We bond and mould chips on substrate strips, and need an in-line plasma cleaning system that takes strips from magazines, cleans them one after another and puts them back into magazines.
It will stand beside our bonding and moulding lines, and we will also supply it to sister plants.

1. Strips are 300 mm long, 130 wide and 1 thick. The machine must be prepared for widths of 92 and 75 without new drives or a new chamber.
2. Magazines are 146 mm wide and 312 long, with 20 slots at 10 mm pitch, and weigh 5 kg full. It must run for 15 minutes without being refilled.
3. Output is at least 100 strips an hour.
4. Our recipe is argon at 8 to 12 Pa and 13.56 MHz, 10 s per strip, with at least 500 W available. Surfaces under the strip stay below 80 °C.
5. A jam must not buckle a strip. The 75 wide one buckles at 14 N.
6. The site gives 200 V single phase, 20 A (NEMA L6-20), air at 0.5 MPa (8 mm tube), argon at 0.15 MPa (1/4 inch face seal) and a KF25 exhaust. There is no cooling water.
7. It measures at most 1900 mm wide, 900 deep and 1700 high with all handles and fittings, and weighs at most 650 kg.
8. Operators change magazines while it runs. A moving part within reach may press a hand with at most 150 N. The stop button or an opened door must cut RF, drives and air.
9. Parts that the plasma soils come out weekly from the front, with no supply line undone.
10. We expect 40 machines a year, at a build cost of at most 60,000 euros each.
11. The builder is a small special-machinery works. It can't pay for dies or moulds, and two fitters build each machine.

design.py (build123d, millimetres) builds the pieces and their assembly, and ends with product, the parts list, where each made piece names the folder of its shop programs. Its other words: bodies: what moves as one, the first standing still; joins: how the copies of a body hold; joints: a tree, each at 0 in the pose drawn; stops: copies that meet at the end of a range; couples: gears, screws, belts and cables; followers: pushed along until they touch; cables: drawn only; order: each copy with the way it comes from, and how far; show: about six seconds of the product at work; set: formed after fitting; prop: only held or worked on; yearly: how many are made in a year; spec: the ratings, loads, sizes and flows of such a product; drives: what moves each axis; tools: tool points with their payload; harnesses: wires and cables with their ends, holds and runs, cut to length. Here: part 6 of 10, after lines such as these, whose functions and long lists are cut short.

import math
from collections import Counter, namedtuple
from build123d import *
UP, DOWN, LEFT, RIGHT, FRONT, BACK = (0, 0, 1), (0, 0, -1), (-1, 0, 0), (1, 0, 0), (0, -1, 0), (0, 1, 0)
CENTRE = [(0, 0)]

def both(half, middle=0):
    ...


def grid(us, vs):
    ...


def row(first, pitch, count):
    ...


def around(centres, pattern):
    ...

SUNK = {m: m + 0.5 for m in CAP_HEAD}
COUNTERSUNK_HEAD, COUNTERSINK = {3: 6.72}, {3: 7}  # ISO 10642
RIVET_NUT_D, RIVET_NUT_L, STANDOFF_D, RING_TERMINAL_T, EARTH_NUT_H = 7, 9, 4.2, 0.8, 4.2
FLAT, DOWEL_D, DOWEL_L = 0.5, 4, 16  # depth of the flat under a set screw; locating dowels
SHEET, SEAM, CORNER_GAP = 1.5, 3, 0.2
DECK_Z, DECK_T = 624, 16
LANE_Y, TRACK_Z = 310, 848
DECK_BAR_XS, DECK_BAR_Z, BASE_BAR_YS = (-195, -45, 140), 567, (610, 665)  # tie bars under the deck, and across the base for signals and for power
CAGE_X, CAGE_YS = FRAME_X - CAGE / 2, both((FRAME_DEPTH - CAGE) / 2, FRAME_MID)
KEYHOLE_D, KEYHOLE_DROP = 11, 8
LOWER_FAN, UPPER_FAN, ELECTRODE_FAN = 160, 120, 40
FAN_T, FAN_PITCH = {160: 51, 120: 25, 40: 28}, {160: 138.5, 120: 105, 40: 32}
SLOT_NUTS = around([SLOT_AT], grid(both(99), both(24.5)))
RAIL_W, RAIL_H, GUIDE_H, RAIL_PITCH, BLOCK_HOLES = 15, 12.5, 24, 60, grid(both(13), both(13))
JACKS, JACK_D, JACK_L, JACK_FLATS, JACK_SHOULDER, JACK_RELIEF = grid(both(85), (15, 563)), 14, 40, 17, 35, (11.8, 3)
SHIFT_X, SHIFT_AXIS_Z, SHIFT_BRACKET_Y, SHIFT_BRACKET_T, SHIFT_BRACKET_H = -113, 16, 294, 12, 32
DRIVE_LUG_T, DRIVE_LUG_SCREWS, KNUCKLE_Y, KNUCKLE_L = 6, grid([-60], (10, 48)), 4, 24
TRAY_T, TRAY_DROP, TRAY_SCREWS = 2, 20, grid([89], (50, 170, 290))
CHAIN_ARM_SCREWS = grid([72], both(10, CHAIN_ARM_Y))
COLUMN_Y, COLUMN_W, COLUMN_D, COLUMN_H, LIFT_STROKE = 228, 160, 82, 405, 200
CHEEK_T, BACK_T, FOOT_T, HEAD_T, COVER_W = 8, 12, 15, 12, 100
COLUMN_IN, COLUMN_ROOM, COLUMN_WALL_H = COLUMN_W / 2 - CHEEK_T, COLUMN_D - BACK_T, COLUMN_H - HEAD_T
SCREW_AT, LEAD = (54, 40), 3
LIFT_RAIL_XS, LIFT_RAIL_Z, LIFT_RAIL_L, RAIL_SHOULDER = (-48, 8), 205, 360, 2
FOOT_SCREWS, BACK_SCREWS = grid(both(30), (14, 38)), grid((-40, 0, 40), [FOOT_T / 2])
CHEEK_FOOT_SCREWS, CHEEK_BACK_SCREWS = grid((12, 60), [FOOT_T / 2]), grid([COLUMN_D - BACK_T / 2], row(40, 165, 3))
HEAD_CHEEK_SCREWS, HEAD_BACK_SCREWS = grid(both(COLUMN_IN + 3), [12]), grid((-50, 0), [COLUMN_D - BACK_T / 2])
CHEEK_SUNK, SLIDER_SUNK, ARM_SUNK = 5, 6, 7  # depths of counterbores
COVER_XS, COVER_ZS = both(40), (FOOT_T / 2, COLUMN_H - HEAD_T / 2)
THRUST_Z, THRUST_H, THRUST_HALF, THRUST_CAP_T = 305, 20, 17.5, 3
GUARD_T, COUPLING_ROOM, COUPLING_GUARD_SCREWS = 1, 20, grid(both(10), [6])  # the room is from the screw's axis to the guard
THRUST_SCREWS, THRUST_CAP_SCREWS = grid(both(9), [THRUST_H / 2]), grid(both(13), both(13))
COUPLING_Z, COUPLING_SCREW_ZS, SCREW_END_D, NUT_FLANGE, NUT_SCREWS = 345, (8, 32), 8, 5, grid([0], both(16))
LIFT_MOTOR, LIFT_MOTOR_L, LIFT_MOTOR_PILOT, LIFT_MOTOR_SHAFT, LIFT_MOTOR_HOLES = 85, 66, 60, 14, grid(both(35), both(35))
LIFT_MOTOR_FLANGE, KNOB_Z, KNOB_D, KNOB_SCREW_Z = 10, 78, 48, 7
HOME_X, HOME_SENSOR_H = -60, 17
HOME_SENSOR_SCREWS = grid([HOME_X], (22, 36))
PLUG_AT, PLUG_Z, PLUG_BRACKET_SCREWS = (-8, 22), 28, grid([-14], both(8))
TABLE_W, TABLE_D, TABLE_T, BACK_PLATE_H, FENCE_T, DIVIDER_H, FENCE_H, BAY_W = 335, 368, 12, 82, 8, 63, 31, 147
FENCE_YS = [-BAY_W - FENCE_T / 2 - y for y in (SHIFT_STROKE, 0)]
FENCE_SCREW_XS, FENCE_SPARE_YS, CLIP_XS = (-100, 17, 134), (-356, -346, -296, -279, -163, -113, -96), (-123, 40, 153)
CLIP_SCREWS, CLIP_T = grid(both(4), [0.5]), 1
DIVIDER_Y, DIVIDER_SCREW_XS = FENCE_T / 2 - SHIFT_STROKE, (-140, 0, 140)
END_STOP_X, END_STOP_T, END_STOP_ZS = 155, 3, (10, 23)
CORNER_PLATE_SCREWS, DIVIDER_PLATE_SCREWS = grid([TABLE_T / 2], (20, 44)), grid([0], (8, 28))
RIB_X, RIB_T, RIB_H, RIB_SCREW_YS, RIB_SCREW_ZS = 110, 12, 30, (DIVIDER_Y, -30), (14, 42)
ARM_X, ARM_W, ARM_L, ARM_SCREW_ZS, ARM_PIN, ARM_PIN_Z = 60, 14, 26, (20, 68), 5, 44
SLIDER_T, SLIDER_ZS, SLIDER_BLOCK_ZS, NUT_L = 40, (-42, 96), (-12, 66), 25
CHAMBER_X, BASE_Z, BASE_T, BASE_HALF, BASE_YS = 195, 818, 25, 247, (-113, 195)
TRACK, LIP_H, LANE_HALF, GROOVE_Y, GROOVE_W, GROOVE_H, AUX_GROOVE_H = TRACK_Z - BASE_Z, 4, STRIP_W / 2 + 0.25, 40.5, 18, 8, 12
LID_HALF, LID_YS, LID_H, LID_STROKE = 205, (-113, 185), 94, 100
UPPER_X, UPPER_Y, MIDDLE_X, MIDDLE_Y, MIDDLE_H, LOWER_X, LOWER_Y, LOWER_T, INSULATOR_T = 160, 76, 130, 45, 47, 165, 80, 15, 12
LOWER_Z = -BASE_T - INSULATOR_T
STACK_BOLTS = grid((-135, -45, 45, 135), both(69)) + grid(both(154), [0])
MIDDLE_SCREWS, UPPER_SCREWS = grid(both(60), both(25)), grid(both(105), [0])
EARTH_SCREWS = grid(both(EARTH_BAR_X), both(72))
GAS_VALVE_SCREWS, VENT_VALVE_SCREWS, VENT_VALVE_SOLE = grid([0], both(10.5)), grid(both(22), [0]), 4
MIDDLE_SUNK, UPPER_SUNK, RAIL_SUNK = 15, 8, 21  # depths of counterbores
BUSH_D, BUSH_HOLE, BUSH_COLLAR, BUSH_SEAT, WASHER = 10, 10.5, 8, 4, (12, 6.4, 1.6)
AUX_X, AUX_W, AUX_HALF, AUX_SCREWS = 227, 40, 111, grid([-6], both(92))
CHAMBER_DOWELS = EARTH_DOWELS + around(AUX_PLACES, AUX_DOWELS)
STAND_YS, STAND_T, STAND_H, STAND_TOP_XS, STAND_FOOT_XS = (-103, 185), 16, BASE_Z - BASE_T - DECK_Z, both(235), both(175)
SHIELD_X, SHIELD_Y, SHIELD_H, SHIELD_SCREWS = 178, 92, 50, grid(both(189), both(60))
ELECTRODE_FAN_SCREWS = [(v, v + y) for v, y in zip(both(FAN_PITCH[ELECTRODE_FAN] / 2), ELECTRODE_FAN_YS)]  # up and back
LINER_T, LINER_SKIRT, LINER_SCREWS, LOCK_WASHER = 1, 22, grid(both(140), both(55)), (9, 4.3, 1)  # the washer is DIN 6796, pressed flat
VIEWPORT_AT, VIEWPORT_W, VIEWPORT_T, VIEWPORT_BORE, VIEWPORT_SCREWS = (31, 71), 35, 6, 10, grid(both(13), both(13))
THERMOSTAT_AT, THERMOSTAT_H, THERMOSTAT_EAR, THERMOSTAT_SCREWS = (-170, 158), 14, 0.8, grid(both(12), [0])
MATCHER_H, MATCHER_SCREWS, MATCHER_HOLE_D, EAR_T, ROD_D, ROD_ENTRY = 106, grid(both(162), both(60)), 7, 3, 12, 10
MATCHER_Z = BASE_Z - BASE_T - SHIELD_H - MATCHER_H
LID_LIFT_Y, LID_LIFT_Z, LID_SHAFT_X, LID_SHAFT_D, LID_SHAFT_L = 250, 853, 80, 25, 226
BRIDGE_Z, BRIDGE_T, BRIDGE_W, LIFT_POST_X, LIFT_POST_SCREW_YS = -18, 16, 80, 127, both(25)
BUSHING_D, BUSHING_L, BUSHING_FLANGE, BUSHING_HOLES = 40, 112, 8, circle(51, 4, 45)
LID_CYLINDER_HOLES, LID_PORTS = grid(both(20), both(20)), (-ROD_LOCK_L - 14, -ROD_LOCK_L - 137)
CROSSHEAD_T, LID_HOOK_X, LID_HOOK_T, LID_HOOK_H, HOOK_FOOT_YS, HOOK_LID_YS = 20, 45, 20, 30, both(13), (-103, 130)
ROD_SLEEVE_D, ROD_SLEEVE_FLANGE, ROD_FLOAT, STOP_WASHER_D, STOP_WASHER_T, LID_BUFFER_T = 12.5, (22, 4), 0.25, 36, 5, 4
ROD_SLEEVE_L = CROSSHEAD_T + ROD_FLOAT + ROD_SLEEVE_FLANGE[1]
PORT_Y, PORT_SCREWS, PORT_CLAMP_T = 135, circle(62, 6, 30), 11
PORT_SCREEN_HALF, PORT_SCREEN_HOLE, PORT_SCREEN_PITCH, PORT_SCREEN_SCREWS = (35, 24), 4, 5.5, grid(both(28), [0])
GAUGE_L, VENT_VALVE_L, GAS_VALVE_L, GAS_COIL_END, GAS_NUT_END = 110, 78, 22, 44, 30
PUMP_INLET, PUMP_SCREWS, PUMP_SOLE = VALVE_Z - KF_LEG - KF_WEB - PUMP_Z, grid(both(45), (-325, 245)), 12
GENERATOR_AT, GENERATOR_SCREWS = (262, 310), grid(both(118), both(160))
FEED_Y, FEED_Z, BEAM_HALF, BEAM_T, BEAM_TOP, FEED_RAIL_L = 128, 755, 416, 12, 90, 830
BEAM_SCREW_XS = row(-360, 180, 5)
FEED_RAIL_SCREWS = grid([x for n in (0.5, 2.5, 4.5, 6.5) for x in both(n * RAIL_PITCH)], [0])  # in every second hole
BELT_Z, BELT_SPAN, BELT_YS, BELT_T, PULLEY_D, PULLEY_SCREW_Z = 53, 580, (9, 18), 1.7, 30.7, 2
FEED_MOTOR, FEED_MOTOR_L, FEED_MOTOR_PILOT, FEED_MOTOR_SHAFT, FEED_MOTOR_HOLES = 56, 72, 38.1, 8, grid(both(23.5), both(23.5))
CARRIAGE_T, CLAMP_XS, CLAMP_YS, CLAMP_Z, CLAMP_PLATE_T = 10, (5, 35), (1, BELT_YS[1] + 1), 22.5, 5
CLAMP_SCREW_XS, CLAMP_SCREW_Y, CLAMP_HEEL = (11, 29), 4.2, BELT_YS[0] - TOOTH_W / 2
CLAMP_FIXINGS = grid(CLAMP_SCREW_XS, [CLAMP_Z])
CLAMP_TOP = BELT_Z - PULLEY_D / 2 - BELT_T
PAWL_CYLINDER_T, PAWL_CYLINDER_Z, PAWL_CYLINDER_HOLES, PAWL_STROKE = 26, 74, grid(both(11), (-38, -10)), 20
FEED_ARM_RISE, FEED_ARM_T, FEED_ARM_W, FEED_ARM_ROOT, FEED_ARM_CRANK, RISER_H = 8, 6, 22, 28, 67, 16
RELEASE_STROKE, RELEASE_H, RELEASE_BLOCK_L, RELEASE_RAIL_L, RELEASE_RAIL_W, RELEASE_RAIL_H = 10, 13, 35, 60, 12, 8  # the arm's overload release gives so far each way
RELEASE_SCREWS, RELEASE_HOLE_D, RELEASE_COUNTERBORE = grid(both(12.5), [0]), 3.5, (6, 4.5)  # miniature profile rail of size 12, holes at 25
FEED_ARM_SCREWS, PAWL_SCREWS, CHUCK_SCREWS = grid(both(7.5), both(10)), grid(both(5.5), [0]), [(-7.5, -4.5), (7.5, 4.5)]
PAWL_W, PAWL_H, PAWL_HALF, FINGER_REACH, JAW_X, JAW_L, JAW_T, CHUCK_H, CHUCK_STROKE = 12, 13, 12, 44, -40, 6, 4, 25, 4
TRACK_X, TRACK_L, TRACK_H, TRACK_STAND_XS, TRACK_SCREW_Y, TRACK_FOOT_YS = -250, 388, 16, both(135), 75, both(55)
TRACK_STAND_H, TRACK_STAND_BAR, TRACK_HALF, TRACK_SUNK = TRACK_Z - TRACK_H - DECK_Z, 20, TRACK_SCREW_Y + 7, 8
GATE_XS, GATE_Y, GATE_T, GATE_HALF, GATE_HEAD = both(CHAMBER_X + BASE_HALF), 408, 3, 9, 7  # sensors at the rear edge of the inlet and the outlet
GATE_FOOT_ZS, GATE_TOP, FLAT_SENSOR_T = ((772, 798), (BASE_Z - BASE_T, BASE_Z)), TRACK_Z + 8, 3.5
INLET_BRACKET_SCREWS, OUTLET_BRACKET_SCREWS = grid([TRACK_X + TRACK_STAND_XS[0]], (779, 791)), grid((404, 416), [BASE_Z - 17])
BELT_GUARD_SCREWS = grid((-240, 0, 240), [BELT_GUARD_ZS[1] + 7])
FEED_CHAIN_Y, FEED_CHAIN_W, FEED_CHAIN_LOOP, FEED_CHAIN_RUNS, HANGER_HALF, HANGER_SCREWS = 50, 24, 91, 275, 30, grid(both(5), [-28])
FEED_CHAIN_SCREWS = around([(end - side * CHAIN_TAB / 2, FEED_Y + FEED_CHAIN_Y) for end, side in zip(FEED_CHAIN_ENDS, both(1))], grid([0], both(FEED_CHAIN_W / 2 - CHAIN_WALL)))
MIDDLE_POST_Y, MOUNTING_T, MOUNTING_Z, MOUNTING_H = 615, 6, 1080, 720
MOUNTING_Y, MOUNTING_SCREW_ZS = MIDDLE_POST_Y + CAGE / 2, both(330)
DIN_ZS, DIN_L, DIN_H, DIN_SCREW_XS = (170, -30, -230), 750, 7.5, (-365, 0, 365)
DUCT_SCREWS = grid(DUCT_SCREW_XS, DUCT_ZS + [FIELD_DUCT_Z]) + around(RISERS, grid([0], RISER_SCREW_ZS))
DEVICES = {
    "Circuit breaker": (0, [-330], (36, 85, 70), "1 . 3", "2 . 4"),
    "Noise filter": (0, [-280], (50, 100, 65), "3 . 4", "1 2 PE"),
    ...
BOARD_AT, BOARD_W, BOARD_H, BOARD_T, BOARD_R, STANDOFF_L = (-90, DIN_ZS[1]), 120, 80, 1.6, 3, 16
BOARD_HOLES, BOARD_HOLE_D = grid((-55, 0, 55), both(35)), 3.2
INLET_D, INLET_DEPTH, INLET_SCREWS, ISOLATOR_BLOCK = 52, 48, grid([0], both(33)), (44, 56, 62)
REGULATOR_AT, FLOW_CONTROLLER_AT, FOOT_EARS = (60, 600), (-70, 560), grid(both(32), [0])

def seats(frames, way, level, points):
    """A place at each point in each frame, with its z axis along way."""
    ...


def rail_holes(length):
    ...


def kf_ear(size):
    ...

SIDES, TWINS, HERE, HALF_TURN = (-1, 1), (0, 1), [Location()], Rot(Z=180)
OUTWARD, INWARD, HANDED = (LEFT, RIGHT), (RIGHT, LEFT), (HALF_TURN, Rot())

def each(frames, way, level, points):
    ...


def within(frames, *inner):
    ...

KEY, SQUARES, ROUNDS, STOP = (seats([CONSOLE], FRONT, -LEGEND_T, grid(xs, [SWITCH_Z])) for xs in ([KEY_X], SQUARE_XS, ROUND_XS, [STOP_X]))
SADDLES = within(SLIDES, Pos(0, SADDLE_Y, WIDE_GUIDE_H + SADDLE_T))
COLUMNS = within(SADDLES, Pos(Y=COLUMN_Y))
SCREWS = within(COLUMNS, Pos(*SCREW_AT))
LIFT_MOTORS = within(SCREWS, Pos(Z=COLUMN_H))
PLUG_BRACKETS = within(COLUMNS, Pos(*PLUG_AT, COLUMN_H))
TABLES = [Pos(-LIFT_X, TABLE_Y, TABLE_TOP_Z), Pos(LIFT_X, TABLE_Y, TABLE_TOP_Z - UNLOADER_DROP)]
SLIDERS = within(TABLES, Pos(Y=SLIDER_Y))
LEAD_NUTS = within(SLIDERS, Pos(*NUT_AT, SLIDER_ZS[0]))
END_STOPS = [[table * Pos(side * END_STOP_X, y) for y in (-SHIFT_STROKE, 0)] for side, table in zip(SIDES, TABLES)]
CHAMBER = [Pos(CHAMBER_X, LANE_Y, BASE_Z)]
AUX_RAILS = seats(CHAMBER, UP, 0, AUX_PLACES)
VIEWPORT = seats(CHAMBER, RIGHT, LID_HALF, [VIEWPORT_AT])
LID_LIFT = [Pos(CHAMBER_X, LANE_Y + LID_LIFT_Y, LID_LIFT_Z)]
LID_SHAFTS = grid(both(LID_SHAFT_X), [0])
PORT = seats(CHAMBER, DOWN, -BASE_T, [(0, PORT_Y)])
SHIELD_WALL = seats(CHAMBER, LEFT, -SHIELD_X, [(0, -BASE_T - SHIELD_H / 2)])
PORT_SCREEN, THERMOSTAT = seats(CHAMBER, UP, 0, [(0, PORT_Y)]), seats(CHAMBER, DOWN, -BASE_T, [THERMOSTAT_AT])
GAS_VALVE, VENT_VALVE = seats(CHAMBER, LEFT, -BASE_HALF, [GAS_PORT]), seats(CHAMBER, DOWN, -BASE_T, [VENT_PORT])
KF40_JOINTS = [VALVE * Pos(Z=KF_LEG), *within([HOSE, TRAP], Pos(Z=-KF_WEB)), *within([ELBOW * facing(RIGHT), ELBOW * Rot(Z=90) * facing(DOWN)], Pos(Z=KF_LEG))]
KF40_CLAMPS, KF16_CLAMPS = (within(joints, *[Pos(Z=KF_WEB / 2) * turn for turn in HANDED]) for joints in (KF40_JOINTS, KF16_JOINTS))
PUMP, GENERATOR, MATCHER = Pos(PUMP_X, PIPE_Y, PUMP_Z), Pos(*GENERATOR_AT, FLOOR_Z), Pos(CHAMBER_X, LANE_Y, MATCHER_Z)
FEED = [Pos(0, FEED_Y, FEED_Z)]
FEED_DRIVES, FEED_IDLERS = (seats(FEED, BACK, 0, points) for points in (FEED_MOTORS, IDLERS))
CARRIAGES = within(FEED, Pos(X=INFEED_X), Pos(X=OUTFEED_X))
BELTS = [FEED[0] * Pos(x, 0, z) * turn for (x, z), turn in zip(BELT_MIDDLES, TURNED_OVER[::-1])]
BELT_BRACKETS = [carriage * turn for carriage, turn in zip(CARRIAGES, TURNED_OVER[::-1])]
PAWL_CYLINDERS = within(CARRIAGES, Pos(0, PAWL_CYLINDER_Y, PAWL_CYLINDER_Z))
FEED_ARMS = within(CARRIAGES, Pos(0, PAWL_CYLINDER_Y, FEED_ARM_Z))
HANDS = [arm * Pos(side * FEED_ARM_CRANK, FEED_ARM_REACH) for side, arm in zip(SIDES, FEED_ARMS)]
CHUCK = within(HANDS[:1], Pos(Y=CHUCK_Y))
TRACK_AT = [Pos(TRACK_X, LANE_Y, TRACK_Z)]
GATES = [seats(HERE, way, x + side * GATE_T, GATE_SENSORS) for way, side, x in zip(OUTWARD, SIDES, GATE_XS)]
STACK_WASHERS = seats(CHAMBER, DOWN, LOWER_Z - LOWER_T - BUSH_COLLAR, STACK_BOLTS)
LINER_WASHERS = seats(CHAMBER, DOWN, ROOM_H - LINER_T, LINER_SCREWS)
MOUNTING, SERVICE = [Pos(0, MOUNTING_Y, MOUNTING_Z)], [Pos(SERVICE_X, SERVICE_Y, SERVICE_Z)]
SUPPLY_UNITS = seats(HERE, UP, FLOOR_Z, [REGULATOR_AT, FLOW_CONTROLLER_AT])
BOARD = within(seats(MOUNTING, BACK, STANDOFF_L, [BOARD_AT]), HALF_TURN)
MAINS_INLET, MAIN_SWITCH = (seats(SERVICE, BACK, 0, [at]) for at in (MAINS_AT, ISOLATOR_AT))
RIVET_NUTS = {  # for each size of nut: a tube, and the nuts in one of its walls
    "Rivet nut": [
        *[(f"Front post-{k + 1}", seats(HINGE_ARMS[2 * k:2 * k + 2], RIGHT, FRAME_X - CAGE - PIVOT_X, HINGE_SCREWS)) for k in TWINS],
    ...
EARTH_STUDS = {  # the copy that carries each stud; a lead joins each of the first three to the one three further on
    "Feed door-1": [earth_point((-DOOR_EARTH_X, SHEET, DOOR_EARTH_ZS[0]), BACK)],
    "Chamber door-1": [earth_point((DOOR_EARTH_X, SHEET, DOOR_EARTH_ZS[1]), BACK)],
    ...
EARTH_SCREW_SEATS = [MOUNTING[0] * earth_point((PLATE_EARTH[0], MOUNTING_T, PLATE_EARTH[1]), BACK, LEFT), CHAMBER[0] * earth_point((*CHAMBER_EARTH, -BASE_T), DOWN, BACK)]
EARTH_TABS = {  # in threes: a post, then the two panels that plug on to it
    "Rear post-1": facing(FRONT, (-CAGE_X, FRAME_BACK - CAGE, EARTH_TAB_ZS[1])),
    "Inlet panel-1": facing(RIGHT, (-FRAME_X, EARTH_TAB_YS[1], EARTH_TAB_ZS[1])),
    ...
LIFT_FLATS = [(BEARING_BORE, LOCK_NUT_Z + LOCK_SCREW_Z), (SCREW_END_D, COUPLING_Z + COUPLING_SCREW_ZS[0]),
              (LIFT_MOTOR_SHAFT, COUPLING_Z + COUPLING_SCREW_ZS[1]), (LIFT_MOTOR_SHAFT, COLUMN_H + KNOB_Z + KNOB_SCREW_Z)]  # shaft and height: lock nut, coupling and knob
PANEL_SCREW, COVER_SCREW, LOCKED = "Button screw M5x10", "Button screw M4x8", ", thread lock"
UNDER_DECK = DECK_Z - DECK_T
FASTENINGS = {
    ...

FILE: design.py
    "drive lug": ("Cap screw M5x16", each(SADDLES, UP, DRIVE_LUG_T, DRIVE_LUG_SCREWS)),
    "knuckle": ("Cap screw M8x20" + LOCKED, each(SADDLES, UP, DRIVE_LUG_T, [(SHIFT_X, KNUCKLE_Y)])),
    "chain arm": (COVER_SCREW + LOCKED, each(SADDLES, UP, TRAY_T, CHAIN_ARM_SCREWS)),
    "column foot": ("Cap screw M6x20", each(COLUMNS, UP, FOOT_T - SUNK[6], FOOT_SCREWS)),
    "column back": ("Cap screw M6x16" + LOCKED, each(COLUMNS, BACK, COLUMN_D - SUNK[6], BACK_SCREWS)),
    "bearing block": ("Cap screw M6x16" + LOCKED, each(COLUMNS, BACK, COLUMN_D - SUNK[6], around([(SCREW_AT[0], THRUST_Z)], THRUST_SCREWS))),
    "bearing cap": ("Cap screw M3x8" + LOCKED, each(SCREWS, UP, THRUST_Z + THRUST_H + THRUST_CAP_T, THRUST_CAP_SCREWS)),
    "coupling guard": ("Button screw M3x6" + LOCKED, each(SCREWS, LEFT, -COUPLING_ROOM - GUARD_T, around([(0, THRUST_Z)], COUPLING_GUARD_SCREWS))),
    "lift rails": ("Cap screw M4x16", each(COLUMNS, FRONT, COLUMN_ROOM - RAIL_H + SUNK[4], around([(0, LIFT_RAIL_Z)], grid(LIFT_RAIL_XS, rail_holes(LIFT_RAIL_L))))),
    "left cheek": ("Cap screw M5x12" + LOCKED, each(COLUMNS, LEFT, CHEEK_SUNK - COLUMN_W / 2, CHEEK_FOOT_SCREWS + CHEEK_BACK_SCREWS)),
    "right cheek": ("Cap screw M5x12" + LOCKED, each(COLUMNS, RIGHT, COLUMN_W / 2 - CHEEK_SUNK, CHEEK_FOOT_SCREWS + CHEEK_BACK_SCREWS)),
    "column head": ("Cap screw M4x16", each(COLUMNS, UP, COLUMN_H - SUNK[4], HEAD_CHEEK_SCREWS + HEAD_BACK_SCREWS)),
    "column cover": (COVER_SCREW + LOCKED, each(COLUMNS, FRONT, -SHEET, grid(COVER_XS, COVER_ZS))),
    "lift motor": ("Cap screw M5x20", each(LIFT_MOTORS, UP, LIFT_MOTOR_FLANGE, LIFT_MOTOR_HOLES)),
    "plug bracket": (COVER_SCREW + LOCKED, each(PLUG_BRACKETS, UP, TRAY_T, PLUG_BRACKET_SCREWS)),
    "home sensor": ("Cap screw M3x20", each(COLUMNS, DOWN, COLUMN_WALL_H - HOME_SENSOR_H + SUNK[3], HOME_SENSOR_SCREWS)),
    "lead nut": ("Cap screw M4x12", each(LEAD_NUTS, DOWN, -NUT_FLANGE, NUT_SCREWS)),
    "slider": ("Cap screw M4x40", each(SLIDERS, FRONT, SLIDER_SUNK, around(grid(LIFT_RAIL_XS, SLIDER_BLOCK_ZS), BLOCK_HOLES))),
    "table arms": ("Cap screw M6x40", each(TABLES, FRONT, ARM_SUNK, grid(both(ARM_X), ARM_SCREW_ZS))),
    "table ribs": ("Cap screw M5x16", each(TABLES, FRONT, SUNK[5], grid(both(RIB_X), RIB_SCREW_ZS))),
    "table": ("Cap screw M5x16", each(TABLES, UP, -SUNK[5], grid(both(RIB_X), RIB_SCREW_YS))),
    "divider": ("Cap screw M4x16", each(TABLES, DOWN, SUNK[4] - TABLE_T, grid(DIVIDER_SCREW_XS, [DIVIDER_Y]))),
    "fences": ("Cap screw M4x40", each(TABLES, UP, FENCE_H, grid(FENCE_SCREW_XS, FENCE_YS))),
    "fence clips": ("Button screw M3x6" + LOCKED, each(TABLES, UP, FENCE_H + CLIP_T, around(grid(CLIP_XS, FENCE_YS[:1]), CLIP_SCREWS))),
    "magazine stops": ("Cap screw M3x8" + LOCKED, [seats(stops, FRONT, -END_STOP_T, grid([0], END_STOP_ZS)) for stops in END_STOPS]),
    "end plates": ("Button screw M3x6" + LOCKED, [seats([table], way, way[0] * (TABLE_W / 2 + SHEET), CORNER_PLATE_SCREWS + around([(DIVIDER_Y, 0)], DIVIDER_PLATE_SCREWS)) for table in TABLES for way in OUTWARD]),
    "chamber stands": ("Cap screw M8x30", each(CHAMBER, DOWN, UNDER_DECK - BASE_Z, grid(STAND_FOOT_XS, STAND_YS))),
    "chamber base": ("Cap screw M8x30", each(CHAMBER, UP, -SUNK[8], grid(STAND_TOP_XS, STAND_YS))),
    "electrode stack": ("Cap screw M6x50", [within(STACK_WASHERS, Pos(Z=WASHER[2]))]),
    "middle electrode": ("Vented screw M6x40", each(CHAMBER, UP, LOWER_Z + MIDDLE_H - MIDDLE_SUNK, MIDDLE_SCREWS)),
    "upper electrode": ("Vented screw M4x20", each(CHAMBER, UP, TRACK - UPPER_SUNK, UPPER_SCREWS)),
    "earth rail": ("Vented screw M4x20", each(CHAMBER, UP, TRACK + LIP_H - RAIL_SUNK, EARTH_SCREWS)),
    "auxiliary rails": ("Cap screw M4x20", [seats(AUX_RAILS, UP, TRACK + LIP_H - RAIL_SUNK, AUX_SCREWS)]),
    "shield box": (COVER_SCREW, each(CHAMBER, DOWN, -BASE_T - SHEET, SHIELD_SCREWS)),
    "electrode fan": ("Cap screw M3x35" + LOCKED, each(SHIELD_WALL, UP, FAN_T[ELECTRODE_FAN], ELECTRODE_FAN_SCREWS)),
    "liner": ("Vented screw M4x8, on lock washer", [within(LINER_WASHERS, Pos(Z=LOCK_WASHER[2]))]),
    "port screen": ("Vented screw M4x8", each(PORT_SCREEN, UP, LINER_T, PORT_SCREEN_SCREWS)),
    "thermostat": ("Button screw M3x6", each(THERMOSTAT, UP, THERMOSTAT_EAR, THERMOSTAT_SCREWS)),

    "gas valve": ("Cap screw M3x30", each(GAS_VALVE, UP, GAS_VALVE_L, GAS_VALVE_SCREWS)),
    "vent valve": ("Cap screw M4x12", each(VENT_VALVE, UP, VENT_VALVE_SOLE, VENT_VALVE_SCREWS)),
    "viewport": ("Cap screw M3x12", each(VIEWPORT, UP, VIEWPORT_T, VIEWPORT_SCREWS)),
    "port clamp": ("Cap screw M5x20", each(PORT, UP, PORT_CLAMP_T, PORT_SCREWS)),
    "KF40 clamp": ("Cap screw M5x16", each(KF40_CLAMPS, BACK, 9, [(kf_ear(40), 0)])),
    "KF16 clamp": ("Cap screw M5x16", each(KF16_CLAMPS, BACK, 9, [(kf_ear(16), 0)])),
    "pump": ("Cap screw M8x20" + LOCKED, each([PUMP], UP, PUMP_SOLE, PUMP_SCREWS)),
    "generator": (PANEL_SCREW, each([GENERATOR], UP, EAR_T, GENERATOR_SCREWS)),
    "matcher": (PANEL_SCREW, [seats([MATCHER], DOWN, MATCHER_H - EAR_T, pair) for pair in (MATCHER_SCREWS[:2], MATCHER_SCREWS[2:])]),
    "lift posts": ("Cap screw M8x30", each(LID_LIFT, DOWN, UNDER_DECK - LID_LIFT_Z, grid(both(LIFT_POST_X), LIFT_POST_SCREW_YS))),
    "lift bridge": ("Cap screw M8x30", each(LID_LIFT, UP, BRIDGE_Z, grid(both(LIFT_POST_X), LIFT_POST_SCREW_YS))),
    "ball bushings": ("Cap screw M5x20", each(LID_LIFT, UP, BRIDGE_Z + BUSHING_FLANGE, around(LID_SHAFTS, BUSHING_HOLES))),
    "lid cylinder": ("Cap screw M6x20", each(LID_LIFT, UP, BRIDGE_Z - SUNK[6], LID_CYLINDER_HOLES)),
    "crosshead": ("Cap screw M8x35", [seats(LID_LIFT, UP, CROSSHEAD_T, LID_SHAFTS) + seats(LID_LIFT, UP, ROD_SLEEVE_L, CENTRE)]),
    "stop washers": ("Cap screw M8x20" + LOCKED, each(LID_LIFT, DOWN, -LID_SHAFT_L - STOP_WASHER_T, LID_SHAFTS)),
    "hook feet": ("Cap screw M8x25", each(LID_LIFT, DOWN, SUNK[8], grid(both(LID_HOOK_X), HOOK_FOOT_YS))),
    "lid": ("Cap screw M8x35", each(CHAMBER, UP, LID_H + LID_HOOK_H - SUNK[8], grid(both(LID_HOOK_X), HOOK_LID_YS))),
    "feed beam": ("Cap screw M6x30", each(FEED, DOWN, UNDER_DECK - FEED_Z, grid(BEAM_SCREW_XS, [-BEAM_T / 2]))),
    "feed rail": ("Cap screw M4x16", each(FEED, BACK, RAIL_H - SUNK[4], FEED_RAIL_SCREWS)),
    "feed motor": ("Cap screw M4x16", each(FEED_DRIVES, DOWN, -BEAM_T - 5, FEED_MOTOR_HOLES)),
    "carriage": ("Cap screw M4x12", each(CARRIAGES, BACK, GUIDE_H + CARRIAGE_T - SUNK[4], BLOCK_HOLES)),
    "belt bracket": ("Cap screw M4x16", each(BELT_BRACKETS, BACK, GUIDE_H + CARRIAGE_T - SUNK[4], CLAMP_FIXINGS)),
    "belt clamp": ("Cap screw M3x12", each(BELT_BRACKETS, UP, CLAMP_TOP + BELT_T + CLAMP_PLATE_T, grid(CLAMP_SCREW_XS, [CLAMP_SCREW_Y]))),
    "pawl cylinder": ("Cap screw M4x30", each(PAWL_CYLINDERS, BACK, PAWL_CYLINDER_T / 2 - SUNK[4], PAWL_CYLINDER_HOLES)),
    "chain hanger": (COVER_SCREW + LOCKED, each(CARRIAGES, BACK, GUIDE_H + CARRIAGE_T + TRAY_T, HANGER_SCREWS)),
    "feed chains": (COVER_SCREW, each(HERE, UP, DECK_Z + 2, FEED_CHAIN_SCREWS)),
    "belt guard": (COVER_SCREW, each(BELTS, BACK, GUARD_T, BELT_GUARD_SCREWS)),
    "release rail": ("Cap screw M3x12", each(FEED_ARMS, UP, RELEASE_RAIL_H - RELEASE_H - RELEASE_COUNTERBORE[1], RELEASE_SCREWS)),
    "feed arm": ("Cap screw M3x10" + LOCKED, each(FEED_ARMS, UP, FEED_ARM_T, FEED_ARM_SCREWS)),
    "pawls": ("Cap screw M4x12", each(HANDS, UP, FEED_ARM_T, around(grid([0], both(GROOVE_Y)), PAWL_SCREWS))),
    "chuck cylinder": ("Cap screw M3x30", each(CHUCK, UP, FEED_ARM_T + CHUCK_H, CHUCK_SCREWS)),
    "chuck jaw": ("Countersunk screw M3x8" + LOCKED, each(CHUCK, DOWN, (COUNTERSINK[3] - COUNTERSUNK_HEAD[3]) / 2 - JAW_T, CENTRE)),
    "track stands": ("Cap screw M6x30", each(TRACK_AT, DOWN, UNDER_DECK - TRACK_Z, grid(TRACK_STAND_XS, TRACK_FOOT_YS))),
    "mounting plate": ("Button screw M5x16", each(MOUNTING, BACK, MOUNTING_T, grid(both(CAGE_X), MOUNTING_SCREW_ZS))),
    "mounting rails": (COVER_SCREW, each(MOUNTING, BACK, MOUNTING_T + 1, grid(DIN_SCREW_XS, DIN_ZS))),
    "ducts": (COVER_SCREW, each(MOUNTING, BACK, MOUNTING_T + 2, DUCT_SCREWS)),
    "board": ("Button screw M3x6", each(BOARD, UP, BOARD_T, BOARD_HOLES)),
    "mains inlet": (COVER_SCREW, each(MAINS_INLET, UP, EAR_T, INLET_SCREWS)),
    "earth lead": (COVER_SCREW, each(EARTH_SCREW_SEATS, UP, RING_TERMINAL_T, CENTRE)),
    "supply units": (PANEL_SCREW, [seats(SUPPLY_UNITS, UP, EAR_T, FOOT_EARS)]),
    "track rails": ("Cap screw M4x20", each(TRACK_AT, UP, LIP_H - TRACK_SUNK, grid(TRACK_STAND_XS, both(TRACK_SCREW_Y)))),
    "sensor bracket": (COVER_SCREW, [seats(HERE, BACK, LANE_Y + TRACK_HALF + GATE_T, INLET_BRACKET_SCREWS), seats(HERE, RIGHT, GATE_XS[1] + GATE_T, OUTLET_BRACKET_SCREWS)]),
    "gate sensors": ("Button screw M3x6", [within(gate, Pos(Z=FLAT_SENSOR_T)) for gate in GATES]),
}


def screw_size(screw):
    return screw.partition(",")[0].split()[-1]


def screw_seats(screw):
    return [at for kind, sets in FASTENINGS.values() if kind == screw for places in sets for at in places]


# Order of assembly

ELEVATORS, FEEDS = ("loader", "unloader"), ("infeed", "outfeed")
LEVEL_DUCTS = ["Wiring duct-1", "Middle duct-1", "Lower duct-1", "Field duct-1"]
BELOW_DECK = [[0, 0, -55], [-60, 0, 0], [0, -800, 0]]


def of(piece, *numbers):
    return [f"{piece}-{n}" for n in numbers or [1]]


def nth(piece, k, count=1):
    """Set k of a piece's copies, where each set has "count"."""
    return of(piece, *row(k * count + 1, 1, count))


def put(names, way=UP, travel=900, **how):
    return [{"put": names, **(how or {"from": way, "travel": travel})}]


def aside(name, steps, way=UP, travel=900, **how):
    """Built on the bench, then put in as one."""
    return [{"group": name, "steps": steps}] + put([f"@{name}"], way, travel, **how)


def axis_of(direction):
    return [round(v) for v in direction]


def fasten(joint, *sets, via=None):
    """Steps that put in a joint's screws: the sets named, or all. via is their way out, once they are clear of the holes."""
    screw, count, steps = FASTENINGS[joint][0], 0, []
    for name, (kind, every) in FASTENINGS.items():
        for k, places in enumerate(every if kind == screw else []):
            if name == joint and (k in sets or not sets):
                names, way, length = of(screw, *row(count + 1, 1, len(places))), axis_of(places[0].z_axis.direction), int(screw_size(screw).partition("x")[2])
                steps += put(names, path=[[v * (length + 2) for v in way], *via]) if via else put(names, way, length + 25)
            count += len(places)
    return steps


def members(steps):
    return [name for step in steps for name in (members(step["steps"]) if "group" in step else step["put"]) if name[0] != "@"]


def earth_studs(carrier):
    return [n + 1 for n, on in enumerate(on for on, feet in EARTH_STUDS.items() for _ in feet) if on == carrier]


def earth_steps(pieces, *carriers):
    return [step for on in carriers for piece in pieces for step in put(of(piece, *earth_studs(on)), axis_of(EARTH_STUDS[on][0].z_axis.direction), 40)]


def earth_tabs(*carriers):
    return [step for on in carriers for step in put(nth("Earth tab", list(EARTH_TABS).index(on)), axis_of(EARTH_TABS[on].z_axis.direction), 40)]


def earthed(panel):
    return put([panel]) + earth_tabs(panel)


STUD, LEAD_END, EARTHED_FRAME = ["Earth stud"], ["Earth nut"], list(EARTH_STUDS)[3:]


def rivet_nuts():
    """For each tube's wall: the tube, its nuts, and the way out of the wall."""
    walls = []
    for piece, rows in RIVET_NUTS.items():
        first = 1
        for tube, places in rows:
            walls.append((tube, of(piece, *row(first, 1, len(places))), axis_of(-places[0].z_axis.direction)))
            first += len(places)
    return walls


def frame_steps():
    return (put(of("Foot plate", 1)) + put(of("Base post", 1)) + put(of("Base cross rail", 2)) + put(of("Base post", 3)) + put(of("Foot plate", 3), DOWN)
            + put(of("Base side rail", 1, 4)) + put(of("Base post", 2, 4)) + put(of("Foot plate", 2, 4), DOWN) + put(of("Base cross rail", 1, 3)) + put(of("Floor plate"))
            + put(of("Base side rail", 2, 5)) + put(of("Base bar", 1, 2)) + put(of("Base side rail", 3, 6)) + put(of("Service plate")) + put(of("Base cross rail", 4, 5)) + put(nth("Deck bar", 0, len(DECK_BAR_XS))) + put(of("Deck"))
            + put(nth("Wing pad", 0, 2) + of("Side filler", 1), LEFT) + put(nth("Wing pad", 1, 2) + of("Side filler", 2), RIGHT) + put(of("Panel hook", 1, 2), FRONT)
            + put(of("Plug shelf", 1), RIGHT, 60) + put(of("Plug shelf", 2), LEFT, 60)
            + put(of("Front post", 1, 2) + of("Rear post", 1, 2)) + put(of("Cage cross rail", 1, 2)) + put(of("Cage side rail", 1, 3)) + put(of("Mullion") + of("Middle post", 1, 2))
            + put(of("Tie rail"), path=[[0, 20, 0], [0, 0, 900]]) + put(of("Loom bar"), LEFT) + put(of("Cage cross rail", 3, 4)) + put(of("Cage side rail", 2, 4)) + put(of("Catch plate"), FRONT) + put(nth("Roof spacer", 0, 4))
            + earth_tabs(*list(EARTH_TABS)[::3]) + earth_steps(STUD, *EARTHED_FRAME) + [step for _, nuts, way in rivet_nuts() for step in put(nuts, way, 40)] + earth_steps(LEAD_END, *EARTHED_FRAME)
            + [step for k in range(4) for step in aside(f"foot {k + 1}", put(nth("Levelling foot", k)) + put(nth("Foot nut", k)), DOWN)])


def clamp_steps(size, joint):
    halves, places = (2 * joint, 2 * joint + 1), KF40_CLAMPS if size == 40 else KF16_CLAMPS
    return [step for k in halves for step in put(nth(f"KF{size} clamp half", k), axis_of(places[k].y_axis.direction), 40)] + fasten(f"KF{size} clamp", *halves)


def manifold_steps():
    return (put(of("Manifold tube")) + put(of("Manifold flange", 1)) + put(of("Manifold flange", 2), DOWN) + put(of("Manifold branch"), LEFT)
            + put(of("KF16 ring"), LEFT) + put(of("Vacuum gauge"), LEFT) + clamp_steps(16, 0))


def shield_steps():
    return (put(of("Shield box")) + put(of("Fan nut", 1, 2), path=[[20, 0, 0], [0, 0, 80]]) + put(nth("Matcher nut", 0, len(MATCHER_SCREWS)))
            + put(of("Electrode sensor"), BACK) + put(of("Sensor nut", 6), path=[[0, -20, 0], [0, 0, 80]]) + put(of("Sensor nut", 7), BACK))


def chamber_steps():
    stack = (put(of("Lower electrode")) + put(of("Sight target"), BACK) + put(of("Electrode dowel", 1, 2)) + put(of("Middle electrode")) + fasten("middle electrode")
             + put(of("Insulator seal", 2)) + put(of("Insulator")) + put(of("RF rod"), DOWN))
    port_screws = [step for name, (x, _) in zip(members(fasten("port clamp")), PORT_SCREWS) for step in put([name], path=[[0, 0, -22], [0, 400, 0] if round(x) else [-400, 0, 0]])]
    base = (put(of("Chamber base")) + put(of("Thermostat"), DOWN) + fasten("thermostat")
            + put(of("Insulator seal", 1), DOWN) + aside("electrode stack", stack, DOWN) + put(nth("Insulating bush", 0, len(STACK_BOLTS)), DOWN)
            + put(nth("Stack washer", 0, len(STACK_BOLTS)), DOWN) + fasten("electrode stack") + put(nth("Chamber dowel", 0, len(CHAMBER_DOWELS))) + put(of("Strip sensor", 3)) + put(of("Sensor nut", 3), DOWN)
            + put(nth("KF40 ring", len(KF40_JOINTS)), DOWN) + aside("manifold", manifold_steps(), DOWN) + put(of("Port clamp half", 1), BACK) + put(of("Port clamp half", 2), path=[[0, -17, 0], [0, 0, -300]]) + port_screws
            + put(of("Air guide", 1, 2), DOWN) + aside("shield box", shield_steps(), DOWN) + fasten("shield box") + put(of("Electrode fan"), LEFT) + fasten("electrode fan")
            + put(of("Valve seal", 1), LEFT) + put(of("Gas valve"), LEFT) + fasten("gas valve") + put(of("Valve seal", 2), DOWN) + put(of("Vent valve"), DOWN) + fasten("vent valve")
            + fasten("earth lead", 1) + put(of("Upper electrode")) + fasten("upper electrode") + put(of("Earth rail")) + fasten("earth rail")
            + put(of("Port screen")) + fasten("port screen") + put(of("Lid seal")))
    return (put(of("Chamber stand", 1, 2), UP, 300) + fasten("chamber stands", via=BELOW_DECK)
            + aside("chamber base", base, UP, 400) + fasten("chamber base") + clamp_steps(40, 0)
            + aside("inlet rail", put(of("Auxiliary rail")) + put(of("Track dowel", 1, 2), LEFT), UP, 100) + put(of("Auxiliary rail", 2), UP, 100) + fasten("auxiliary rails")
            + put(of("RF matcher"), path=[[0, 0, DECK_Z - MATCHER_Z], [-430, 0, 0], [0, 60, 0], [0, 0, 400]])
            + fasten("matcher", 0, via=[[-150, 0, 0], [0, 0, 400]]) + fasten("matcher", 1, via=[[200, 0, 0]]))


def lid_steps():
    return (put(of("Lid")) + put(of("Liner"), DOWN) + put(nth("Lock washer", 0, len(LINER_WASHERS)), DOWN) + fasten("liner")
            + put(of("Viewport seal"), RIGHT) + put(of("Viewport glass"), RIGHT) + put(of("Viewport seal", 2), RIGHT)
            + put(of("Viewport flange"), RIGHT) + fasten("viewport") + put(of("Lid hook", 1, 2)) + fasten("lid") + put(of("Crosshead"), DOWN) + fasten("hook feet"))


def lid_lift_steps():
    lift = (put(of("Lift bridge")) + put(of("Lid cylinder") + of("Lid rod"), DOWN) + fasten("lid cylinder") + put(of("Ball bushing", 1, 2)) + fasten("ball bushings")
            + put(of("Lid breather") + of("Lid balance valve"), BACK) + put(of("Lid speed controller"), BACK)
            + put(of("Lift post", 1, 2), DOWN) + fasten("lift bridge") + put(of("Lid shaft", 1, 2)) + put(of("Lid buffer", 1, 2), DOWN) + put(of("Stop washer", 1, 2), DOWN) + fasten("stop washers"))
    return aside("lid lift", lift, UP, 300) + fasten("lift posts", via=[[0, 0, -55], [0, 400, 0]]) + aside("lid", lid_steps(), UP, 200) + put(of("Rod sleeve"), UP, 200) + fasten("crosshead")


def vacuum_steps():
    line = (put(of("Main valve") + of("Main valve poppet")) + put(of("KF40 ring", 2), LEFT) + put(of("Foreline hose"), LEFT) + clamp_steps(40, 1)
            + put(of("KF40 ring", 3), LEFT) + put(of("Foreline trap"), LEFT) + clamp_steps(40, 2) + put(of("KF40 ring", 4), LEFT) + put(of("Foreline elbow"), LEFT) + clamp_steps(40, 3)
            + put(of("KF40 ring", 1)) + put(of("KF40 ring", 5), DOWN) + put(of("Vacuum pump"), DOWN) + clamp_steps(40, 4))
    return (put(of("Drip tray"), path=[[0, 0, 12], [40, 0, 0], [0, -800, 0]]) + put(nth("Pump mount", 0, len(PUMP_SCREWS)), path=[[0, 0, 40], [-500, 0, 0]])
            + aside("pump line", line, path=[[0, 0, 5], [40, 0, 0], [0, -800, 0]]) + fasten("pump", via=[[-500, 0, 0]])
            + put(of("RF generator"), path=[[0, 0, 15], [0, -600, 0]]) + fasten("generator"))


def belt_clamp_steps(k):
    return put(nth("Belt bracket", k), BACK) + put(nth("Belt clamp", k), path=[[0, 0, -5 * SIDES[k]], [0, 100, 0]]) + fasten("belt clamp", k)


def carriage_steps(k):
    return (put(nth("Feed carriage", k), BACK) + fasten("carriage", k) + fasten("belt bracket", k)
            + put(nth("Pawl cylinder", k) + nth("Pawl cylinder plate", k), BACK) + fasten("pawl cylinder", k) + put(nth("Chain hanger", k), BACK) + fasten("chain hanger", k))


def riser_steps(k):
    riser = put(nth("Arm riser", k)) + put(nth("Ball plunger", k) + nth("Plunger ball", k), DOWN) + put(nth("Jam sensor", k), FRONT)
    return aside(f"{FEEDS[k]} riser", riser, UP, 60) + put(nth("Release rail", k), UP, 60) + fasten("release rail", k) + put(nth("Release block", k), path=[[-56, 0, 0], [0, 0, 100]])


def chuck_steps():
    """The cylinder is tightened last, where the jaw has centred its rod."""
    return (put(of("Jaw bushing", 1, 2)) + put(of("Chuck cylinder") + of("Chuck rod")) + aside("jaw", put(of("Chuck jaw")) + put(of("Jaw pin", 1, 2)), DOWN)
            + fasten("chuck jaw") + fasten("chuck cylinder"))


def feed_arm_steps(k):
    arm = put(nth("Feed arm", k)) + (chuck_steps(), [])[k] + put(of(("Infeed pawl", "Outfeed pawl")[k], 1, 2), DOWN) + fasten("pawls", k)
    return aside(f"{FEEDS[k]} arm", arm, UP, 100) + fasten("feed arm", k)


def gate_steps(k):
    bracket = put(of(("Inlet sensor bracket", "Outlet sensor bracket")[k])) + put(nth("Magazine sensor", k) + nth("Overhang sensor", k), OUTWARD[k]) + fasten("gate sensors", k)
    return aside(f"{FEEDS[k]} sensors", bracket, OUTWARD[k]) + fasten("sensor bracket", k)


def feed_steps():
    unit = put(of("Feed beam")) + put(nth("Feed stop pin", 0, 4) + nth("Rail dowel", 0, 3), BACK) + put(of("Feed home sensor", 1, 2), FRONT) + put(of("Sensor nut", 4, 5), FRONT)
    unit += put(of("Feed rail"), BACK) + fasten("feed rail") + put(of("Feed block", 1), LEFT) + put(of("Feed block", 2), RIGHT)
    for k in TWINS:
        motor = put(nth("Feed motor", k) + nth("Feed motor shaft", k)) + put(nth("Drive pulley", k), BACK) + put(nth("Set screw", 2 * len(LIFT_FLATS) + k))
        unit += (aside(f"{FEEDS[k]} motor", motor, FRONT) + fasten("feed motor", k) + put(nth("Idler stud", k) + nth("Idler pulley", k), BACK) + put(nth("Idler nut", k), FRONT)
                 + put(nth("Feed belt", k), in_place="wound") + belt_clamp_steps(k) + put(nth("Belt guard", k), BACK) + fasten("belt guard", k) + carriage_steps(k))
    stands = [aside(f"track stand {k + 1}", put(nth("Track stand", k)) + put(nth("Strip sensor", k)) + put(nth("Sensor nut", k), path=[[0, 0, -30], [60, 0, 0]]), UP, 300) for k in TWINS]
    return (put(of("Deck grommet"), UP, 100) + put(of("Infeed chain") + of("Outfeed chain"), UP, 350) + fasten("feed chains", via=[[0, -60, 0], [0, 0, 900]])
            + aside("feed", unit, path=[[0, 0, 350], [0, 40, 0], [-1000, 0, 0]]) + fasten("feed beam", via=[[0, 0, -55], [0, -400, 0]])
            + stands[0] + stands[1] + fasten("track stands", via=[[0, 0, -55], [0, -600, 0]]) + put(of("Track rail", 1, 2), path=[[-DOWEL_L / 2, 0, 0], [0, 0, 100]]) + fasten("track rails")
            + gate_steps(0) + gate_steps(1) + riser_steps(0) + riser_steps(1) + feed_arm_steps(0) + feed_arm_steps(1) + put(of("Strip"), path=[[0, 0, 6], [20, 0, 0], [0, 0, 60]]))


def slider_steps(k):
    return put(nth("Slider", k)) + put(nth("Lift block", k, 4), BACK) + fasten("slider", k) + put(nth("Lead nut", k) + nth("Lead screw", k), DOWN) + fasten("lead nut", k)


def column_steps(k):
    grubs = nth("Set screw", k, len(LIFT_FLATS))
    lower, *upper = [nth("Bearing outer ring", 3 * k + i) + nth("Bearing inner ring", 3 * k + i) for i in range(3)]
    return (put(nth("Column foot", k)) + fasten("column foot", k) + put(nth("Column back", k)) + fasten("column back", k)
            + put(nth("Lift rail", k, 2), FRONT) + fasten("lift rails", k) + put(nth("Bumper", 2 * k)) + aside(f"{ELEVATORS[k]} slider", slider_steps(k) + put(lower, DOWN))
            + aside(f"{ELEVATORS[k]} bearing block", put(nth("Bearing block", k)) + put(nth("Coupling guard", k), LEFT) + fasten("coupling guard", k)) + fasten("bearing block", k)
            + put(upper[0]) + put(upper[1]) + aside(f"{ELEVATORS[k]} lock nut", put(nth("Bearing nut", k)) + put(grubs[:1], FRONT)) + put(nth("Bearing cap", k)) + fasten("bearing cap", k)
            + aside(f"{ELEVATORS[k]} coupling", put(nth("Coupling", k)) + put(grubs[1:3], FRONT))
            + put(nth("Left cheek", k)) + fasten("left cheek", k) + put(nth("Right cheek", k)) + fasten("right cheek", k)
            + aside(f"{ELEVATORS[k]} head", put(nth("Column head", k)) + put(nth("Bumper", 2 * k + 1) + nth("Home sensor", k), DOWN) + fasten("home sensor", k)) + fasten("column head", k)
            + put(nth("Plug bracket", k)) + fasten("plug bracket", k) + put(nth("Sensor plug", k), LEFT) + put(nth("Plug nut", k), RIGHT)
            + put(nth("Lift motor", k) + nth("Lift motor shaft", k)) + fasten("lift motor", k) + put(nth("Hand knob", k)) + put(grubs[3:], FRONT)
            + put(nth("Column cover", k), FRONT) + fasten("column cover", k))


def table_steps(k):
    return (put(nth("Arm dowel", k, 2), FRONT) + put(nth("Table arm", k, 2), FRONT) + put(nth("Table back plate", k), FRONT) + fasten("table arms", k)
            + put(nth("Table rib", 2 * k), LEFT) + put(nth("Table rib", 2 * k + 1), RIGHT) + fasten("table ribs", k) + put(nth("Magazine table", k)) + fasten("table", k)
            + put(nth("Divider", k)) + fasten("divider", k) + put(nth("Magazine stop", k, 2)) + fasten("magazine stops", k)
            + put(nth("Magazine fence", k, 2)) + fasten("fences", k) + put(nth("Fence clip", k, 3)) + fasten("fence clips", k)
            + put(nth("Corner plate", k, 2) + nth("Divider plate", k, 2)) + fasten("end plates", 2 * k, 2 * k + 1))


def saddle_steps(k):
    return put(nth("Saddle", k)) + fasten("saddle", k) + put(nth("Drive lug", k)) + fasten("drive lug", k) + fasten("knuckle", k)


def elevator_steps(k):
    jacks = [step for n in row(k * len(JACKS), 1, len(JACKS)) for step in aside(f"jack {n + 1}", put(nth("Jack bush", n)) + put(nth("Jack nut", n), DOWN))]
    cylinder = put(nth("Cylinder bracket", k)) + put(nth("Shift cylinder", k) + nth("Shift rod", k), BACK) + put(nth("Cylinder nut", k), FRONT)
    return (put(nth("Slide base", k)) + put(nth("Shift rail", k, 2)) + fasten("shift rails", k) + put(nth("Shift block", k, 4), BACK) + jacks
            + aside(f"{ELEVATORS[k]} cylinder", cylinder) + fasten("cylinder bracket", k) + put(nth("Floating joint", k), FRONT) + put(nth("Knuckle", k), FRONT)
            + saddle_steps(k) + column_steps(k) + table_steps(k) + put(nth("Stop block", 2 * k), FRONT) + put(nth("Stop block", 2 * k + 1)) + fasten("stop blocks", k)
            + [step for i, way in enumerate((FRONT, BACK)) for step in put(nth("Shock absorber", 2 * k + i) + nth("Absorber rod", 2 * k + i), way) + put(nth("Absorber nut", 2 * k + i), way)]
            + put(nth("Speed controller", k, 2)) + fasten("speed controllers", k)
            + aside(f"{ELEVATORS[k]} tray", put(nth("Chain tray", k)) + put(nth("Clinch nut M4", k, 2), DOWN), RIGHT)
            + fasten("chain tray", k) + put(nth("Chain arm", k), UP, 25) + fasten("chain arm", k) + put(nth("Drag chain", k), FRONT) + fasten("drag chain", k))


def wing_steps(k):
    side, out, inward = ("Left", "Right")[k], OUTWARD[k], INWARD[k]
    shelf = put(nth("Wing shelf", k)) + put(nth("Wing gusset", k, 2), DOWN) + put(nth("Wing flange", k, 2), inward)
    nuts = nth("Clinch nut", k, 7)
    cover = put(of(f"{side} wing cover")) + put(nth("Cover ledge", k), inward) + put(nth("Front cover tab", k) + nth("Cover tab", k), inward) + put(nuts[:4] + nth("Clinch nut M3", k, len(SLOT_NUTS)), inward) + put(nuts[4:], DOWN)
    return (aside(f"{ELEVATORS[k]} shelf", shelf, out) + fasten("wing", k) + aside(ELEVATORS[k], elevator_steps(k), out) + fasten("slide base", k)
            + put(of(f"{side} wing pan"), out) + fasten("wing pan", k) + aside(f"{ELEVATORS[k]} cover", cover, out) + fasten("wing cover", k)
            + fasten("front cover tab", k, via=[[0, 0, 900]]) + fasten("rear cover tab", k, via=[[0, -25, 0], [0, 0, 900]])
            + aside(f"{ELEVATORS[k]} hood", put(of(f"{side} hood")) + put(nth("Hood end", k), out), path=[[0, 0, 20], [900 * SIDES[k], 0, 0]])
            + fasten("hood", k, via=[[0, 0, 160]]) + put(nth("Access plate", k), out) + fasten("access plate", k))


def from_the_sides(piece):
    return [step for k in TWINS for step in put(nth(piece, k), path=[[0, 12, 0], [200 * SIDES[k], 0, 0]])]


def switchgear_steps():
    devices = [copy for name, (_, xs, *_) in DEVICES.items() for copy in nth(name, 0, len(xs))]
    plate = put(of("Mounting plate")) + put(nth("Standoff", 0, len(BOARD_HOLES)), FRONT)
    return (aside("mounting plate", plate, RIGHT, 1000) + fasten("mounting plate") + put(nth("Mounting rail", 0, len(DIN_ZS)), BACK) + fasten("mounting rails") + put(devices, BACK)
            + put(of("Interface board"), BACK) + fasten("board") + fasten("earth lead", 0)
            + put(LEVEL_DUCTS, BACK) + from_the_sides("Riser duct") + fasten("ducts", via=[[0, 200, 0]]) + put(of("Grommet", 1), LEFT) + put(of("Grommet", 2), RIGHT))


def duct_cover_steps():
    """The ducts are shut when the last cable is in."""
    return put(nth("Duct cover", 0, len(LEVEL_DUCTS)), BACK) + [step for k in TWINS for step in put(nth("Riser cover", k), path=[[0, 12, 0], [-4 * SIDES[k], 0, 0], [0, 300, 0]])]

def service_steps():
    inside = [[0, -60, 0], [250, 0, 0], [0, 300, 0]]
    return (put(of("Mains inlet") + of("Air inlet") + of("Gas inlet") + of("Exhaust port"), BACK) + fasten("mains inlet") + put(of("Main isolator") + of("Isolator handle"), BACK)
            + put(of("Inlet nut", 1, 2) + of("Exhaust nut") + of("Switch nut 22", 3), path=inside) + put(of("Isolator contacts"), path=inside)
            + put(of("Gas inlet cap"), BACK) + aside("air unit", put(of("Air regulator")) + put(of("Dump valve"), FRONT), UP, 60) + put(of("Mass flow controller"), UP, 60) + fasten("supply units")
            + put(of("Magnet catch", 1, 2) + of("Door switch", 1, 2), FRONT) + fasten("catches") + put(of("RF plug", 1), BACK, 40) + put(of("RF plug", 2), LEFT, 40))


def hung(name, steps, way):
    """A panel with keyholes goes on over the heads of its screws and drops."""
    return aside(name, steps, path=[[0, 0, KEYHOLE_DROP], [900 * v for v in way]])


def side_panel_steps():
    """The lower ones lift off the finished machine; the upper ones lie under the roof and behind the wings' covers."""
    panels = zip(("Inlet panel-1", "Outlet panel-1", "Lower side panel-1", "Lower side panel-2"), 2 * OUTWARD)
    return fasten("upper side panel") + fasten("lower side panel") + [step for panel, way in panels for step in hung(panel.lower(), earthed(panel), way)] + put(of("Strip guard"), LEFT)


def door_steps(k):
    door, studs = of(("Feed door", "Chamber door")[k]), ([1, 2], row(3, 1, 8))[k]
    return (put(door) + put(nth("Hinge block", k, 2) + of("Weld stud", *studs), BACK) + earth_steps(STUD + LEAD_END, *door) + put(nth("Hinge pin", k, 2), DOWN, 40)
            + put(nth("Door actuator", k) + of("Window")[:k], BACK) + put(of("Stud nut", *studs), BACK))


def control_panel_steps():
    switches = [of("Key switch") + of("Key barrel"), of("Square switch", 1) + of("Off button"), of("Square switch", 2) + of("On button"), of("Emergency stop") + of("Emergency stop button")]
    switches += [nth("Round switch", k) + nth("Round button", k) for k in range(len(ROUNDS))]
    panel = put(of("Control panel")) + put(nth("Panel lug", 0, 4) + of("Console bar"), BACK) + earth_steps(STUD + LEAD_END, "Control panel-1")
    return (aside("control panel", panel, FRONT) + fasten("control panel", via=[[0, 60, 0], [0, 0, 600]]) + put(of("Switch plate") + of("Stop plate"), FRONT)
            + [step for names in switches for step in put(names, FRONT)] + put(nth("Switch nut 22", 0, 2) + nth("Switch nut 16", 0, 5), BACK, 60)
            + put(of("Touch panel") + of("Touch screen"), FRONT) + put(nth("Screen clamp", 0, 4), BACK, 80) + fasten("screen clamps"))


def closing_steps():
    front = (earthed("Front panel-1") + put(of("Hatch lug", 1, 2) + of("Hatch stop"), BACK) + put(of("Hatch magnet"), FRONT) + put(of("Hatch"), FRONT)
             + put(of("Hatch pin", 1), DOWN, 40) + put(of("Hatch pin", 2), UP, 40))
    lower, upper = (earthed(f"{name} rear panel-1") + put(of(f"{name} fan"), FRONT) + fasten("fan", k) for k, name in enumerate(("Lower", "Upper")))
    return (aside("front panel", front, path=[[0, 0, 11], [0, -200, 0]]) + fasten("front panel") + put(nth("Hinge arm", 0, 4), FRONT) + fasten("hinge arm")
            + [step for k, name in enumerate(("feed door", "chamber door")) for step in aside(name, door_steps(k), path=[[0, 0, 14], [0, -200, 0]])]
            + control_panel_steps() + duct_cover_steps() + aside("lower rear", lower, BACK) + fasten("lower rear panel") + fasten("upper rear panel") + hung("upper rear", upper, BACK)
            + aside("roof", earthed("Roof-1")) + fasten("roof") + put(of("Cable clip", 1, 2), RIGHT) + put(of("Tie mount"), FRONT))


# Bodies, joints and joins


def without(names, *others):
    return [name for name in names if not any(name in other for other in others)]


def elevator_bodies(k):
    rotor = nth("Lead screw", k) + nth("Bearing inner ring", k, 3) + nth("Bearing nut", k) + nth("Coupling", k) + nth("Lift motor shaft", k) + nth("Hand knob", k) + nth("Set screw", k, len(LIFT_FLATS))
    table = without(members(slider_steps(k) + table_steps(k)), rotor)
    column = members(saddle_steps(k) + column_steps(k) + fasten("chain arm", k)) + nth("Shift block", k, 4) + nth("Shift rod", k) + nth("Floating joint", k) + nth("Knuckle", k) + nth("Chain arm", k)
    return {f"{ELEVATORS[k]} column": without(column, rotor, table), f"{ELEVATORS[k]} table": table, f"{ELEVATORS[k]} rotor": rotor}


def feed_bodies(k):
    arm = without(members(feed_arm_steps(k)), JAW) + nth("Release block", k)
    ball = nth("Plunger ball", k)
    riser = without(members(riser_steps(k)), arm, ball) + nth("Pawl cylinder plate", k)
    return {f"{FEEDS[k]} carriage": without(members(belt_clamp_steps(k) + carriage_steps(k)), riser) + nth("Feed block", k), f"{FEEDS[k]} riser": riser, f"{FEEDS[k]} arm": arm, f"{FEEDS[k]} detent": ball,
            f"{FEEDS[k]} rotor": nth("Feed motor shaft", k) + nth("Drive pulley", k) + nth("Set screw", 2 * len(LIFT_FLATS) + k), f"{FEEDS[k]} idler": nth("Idler pulley", k)}
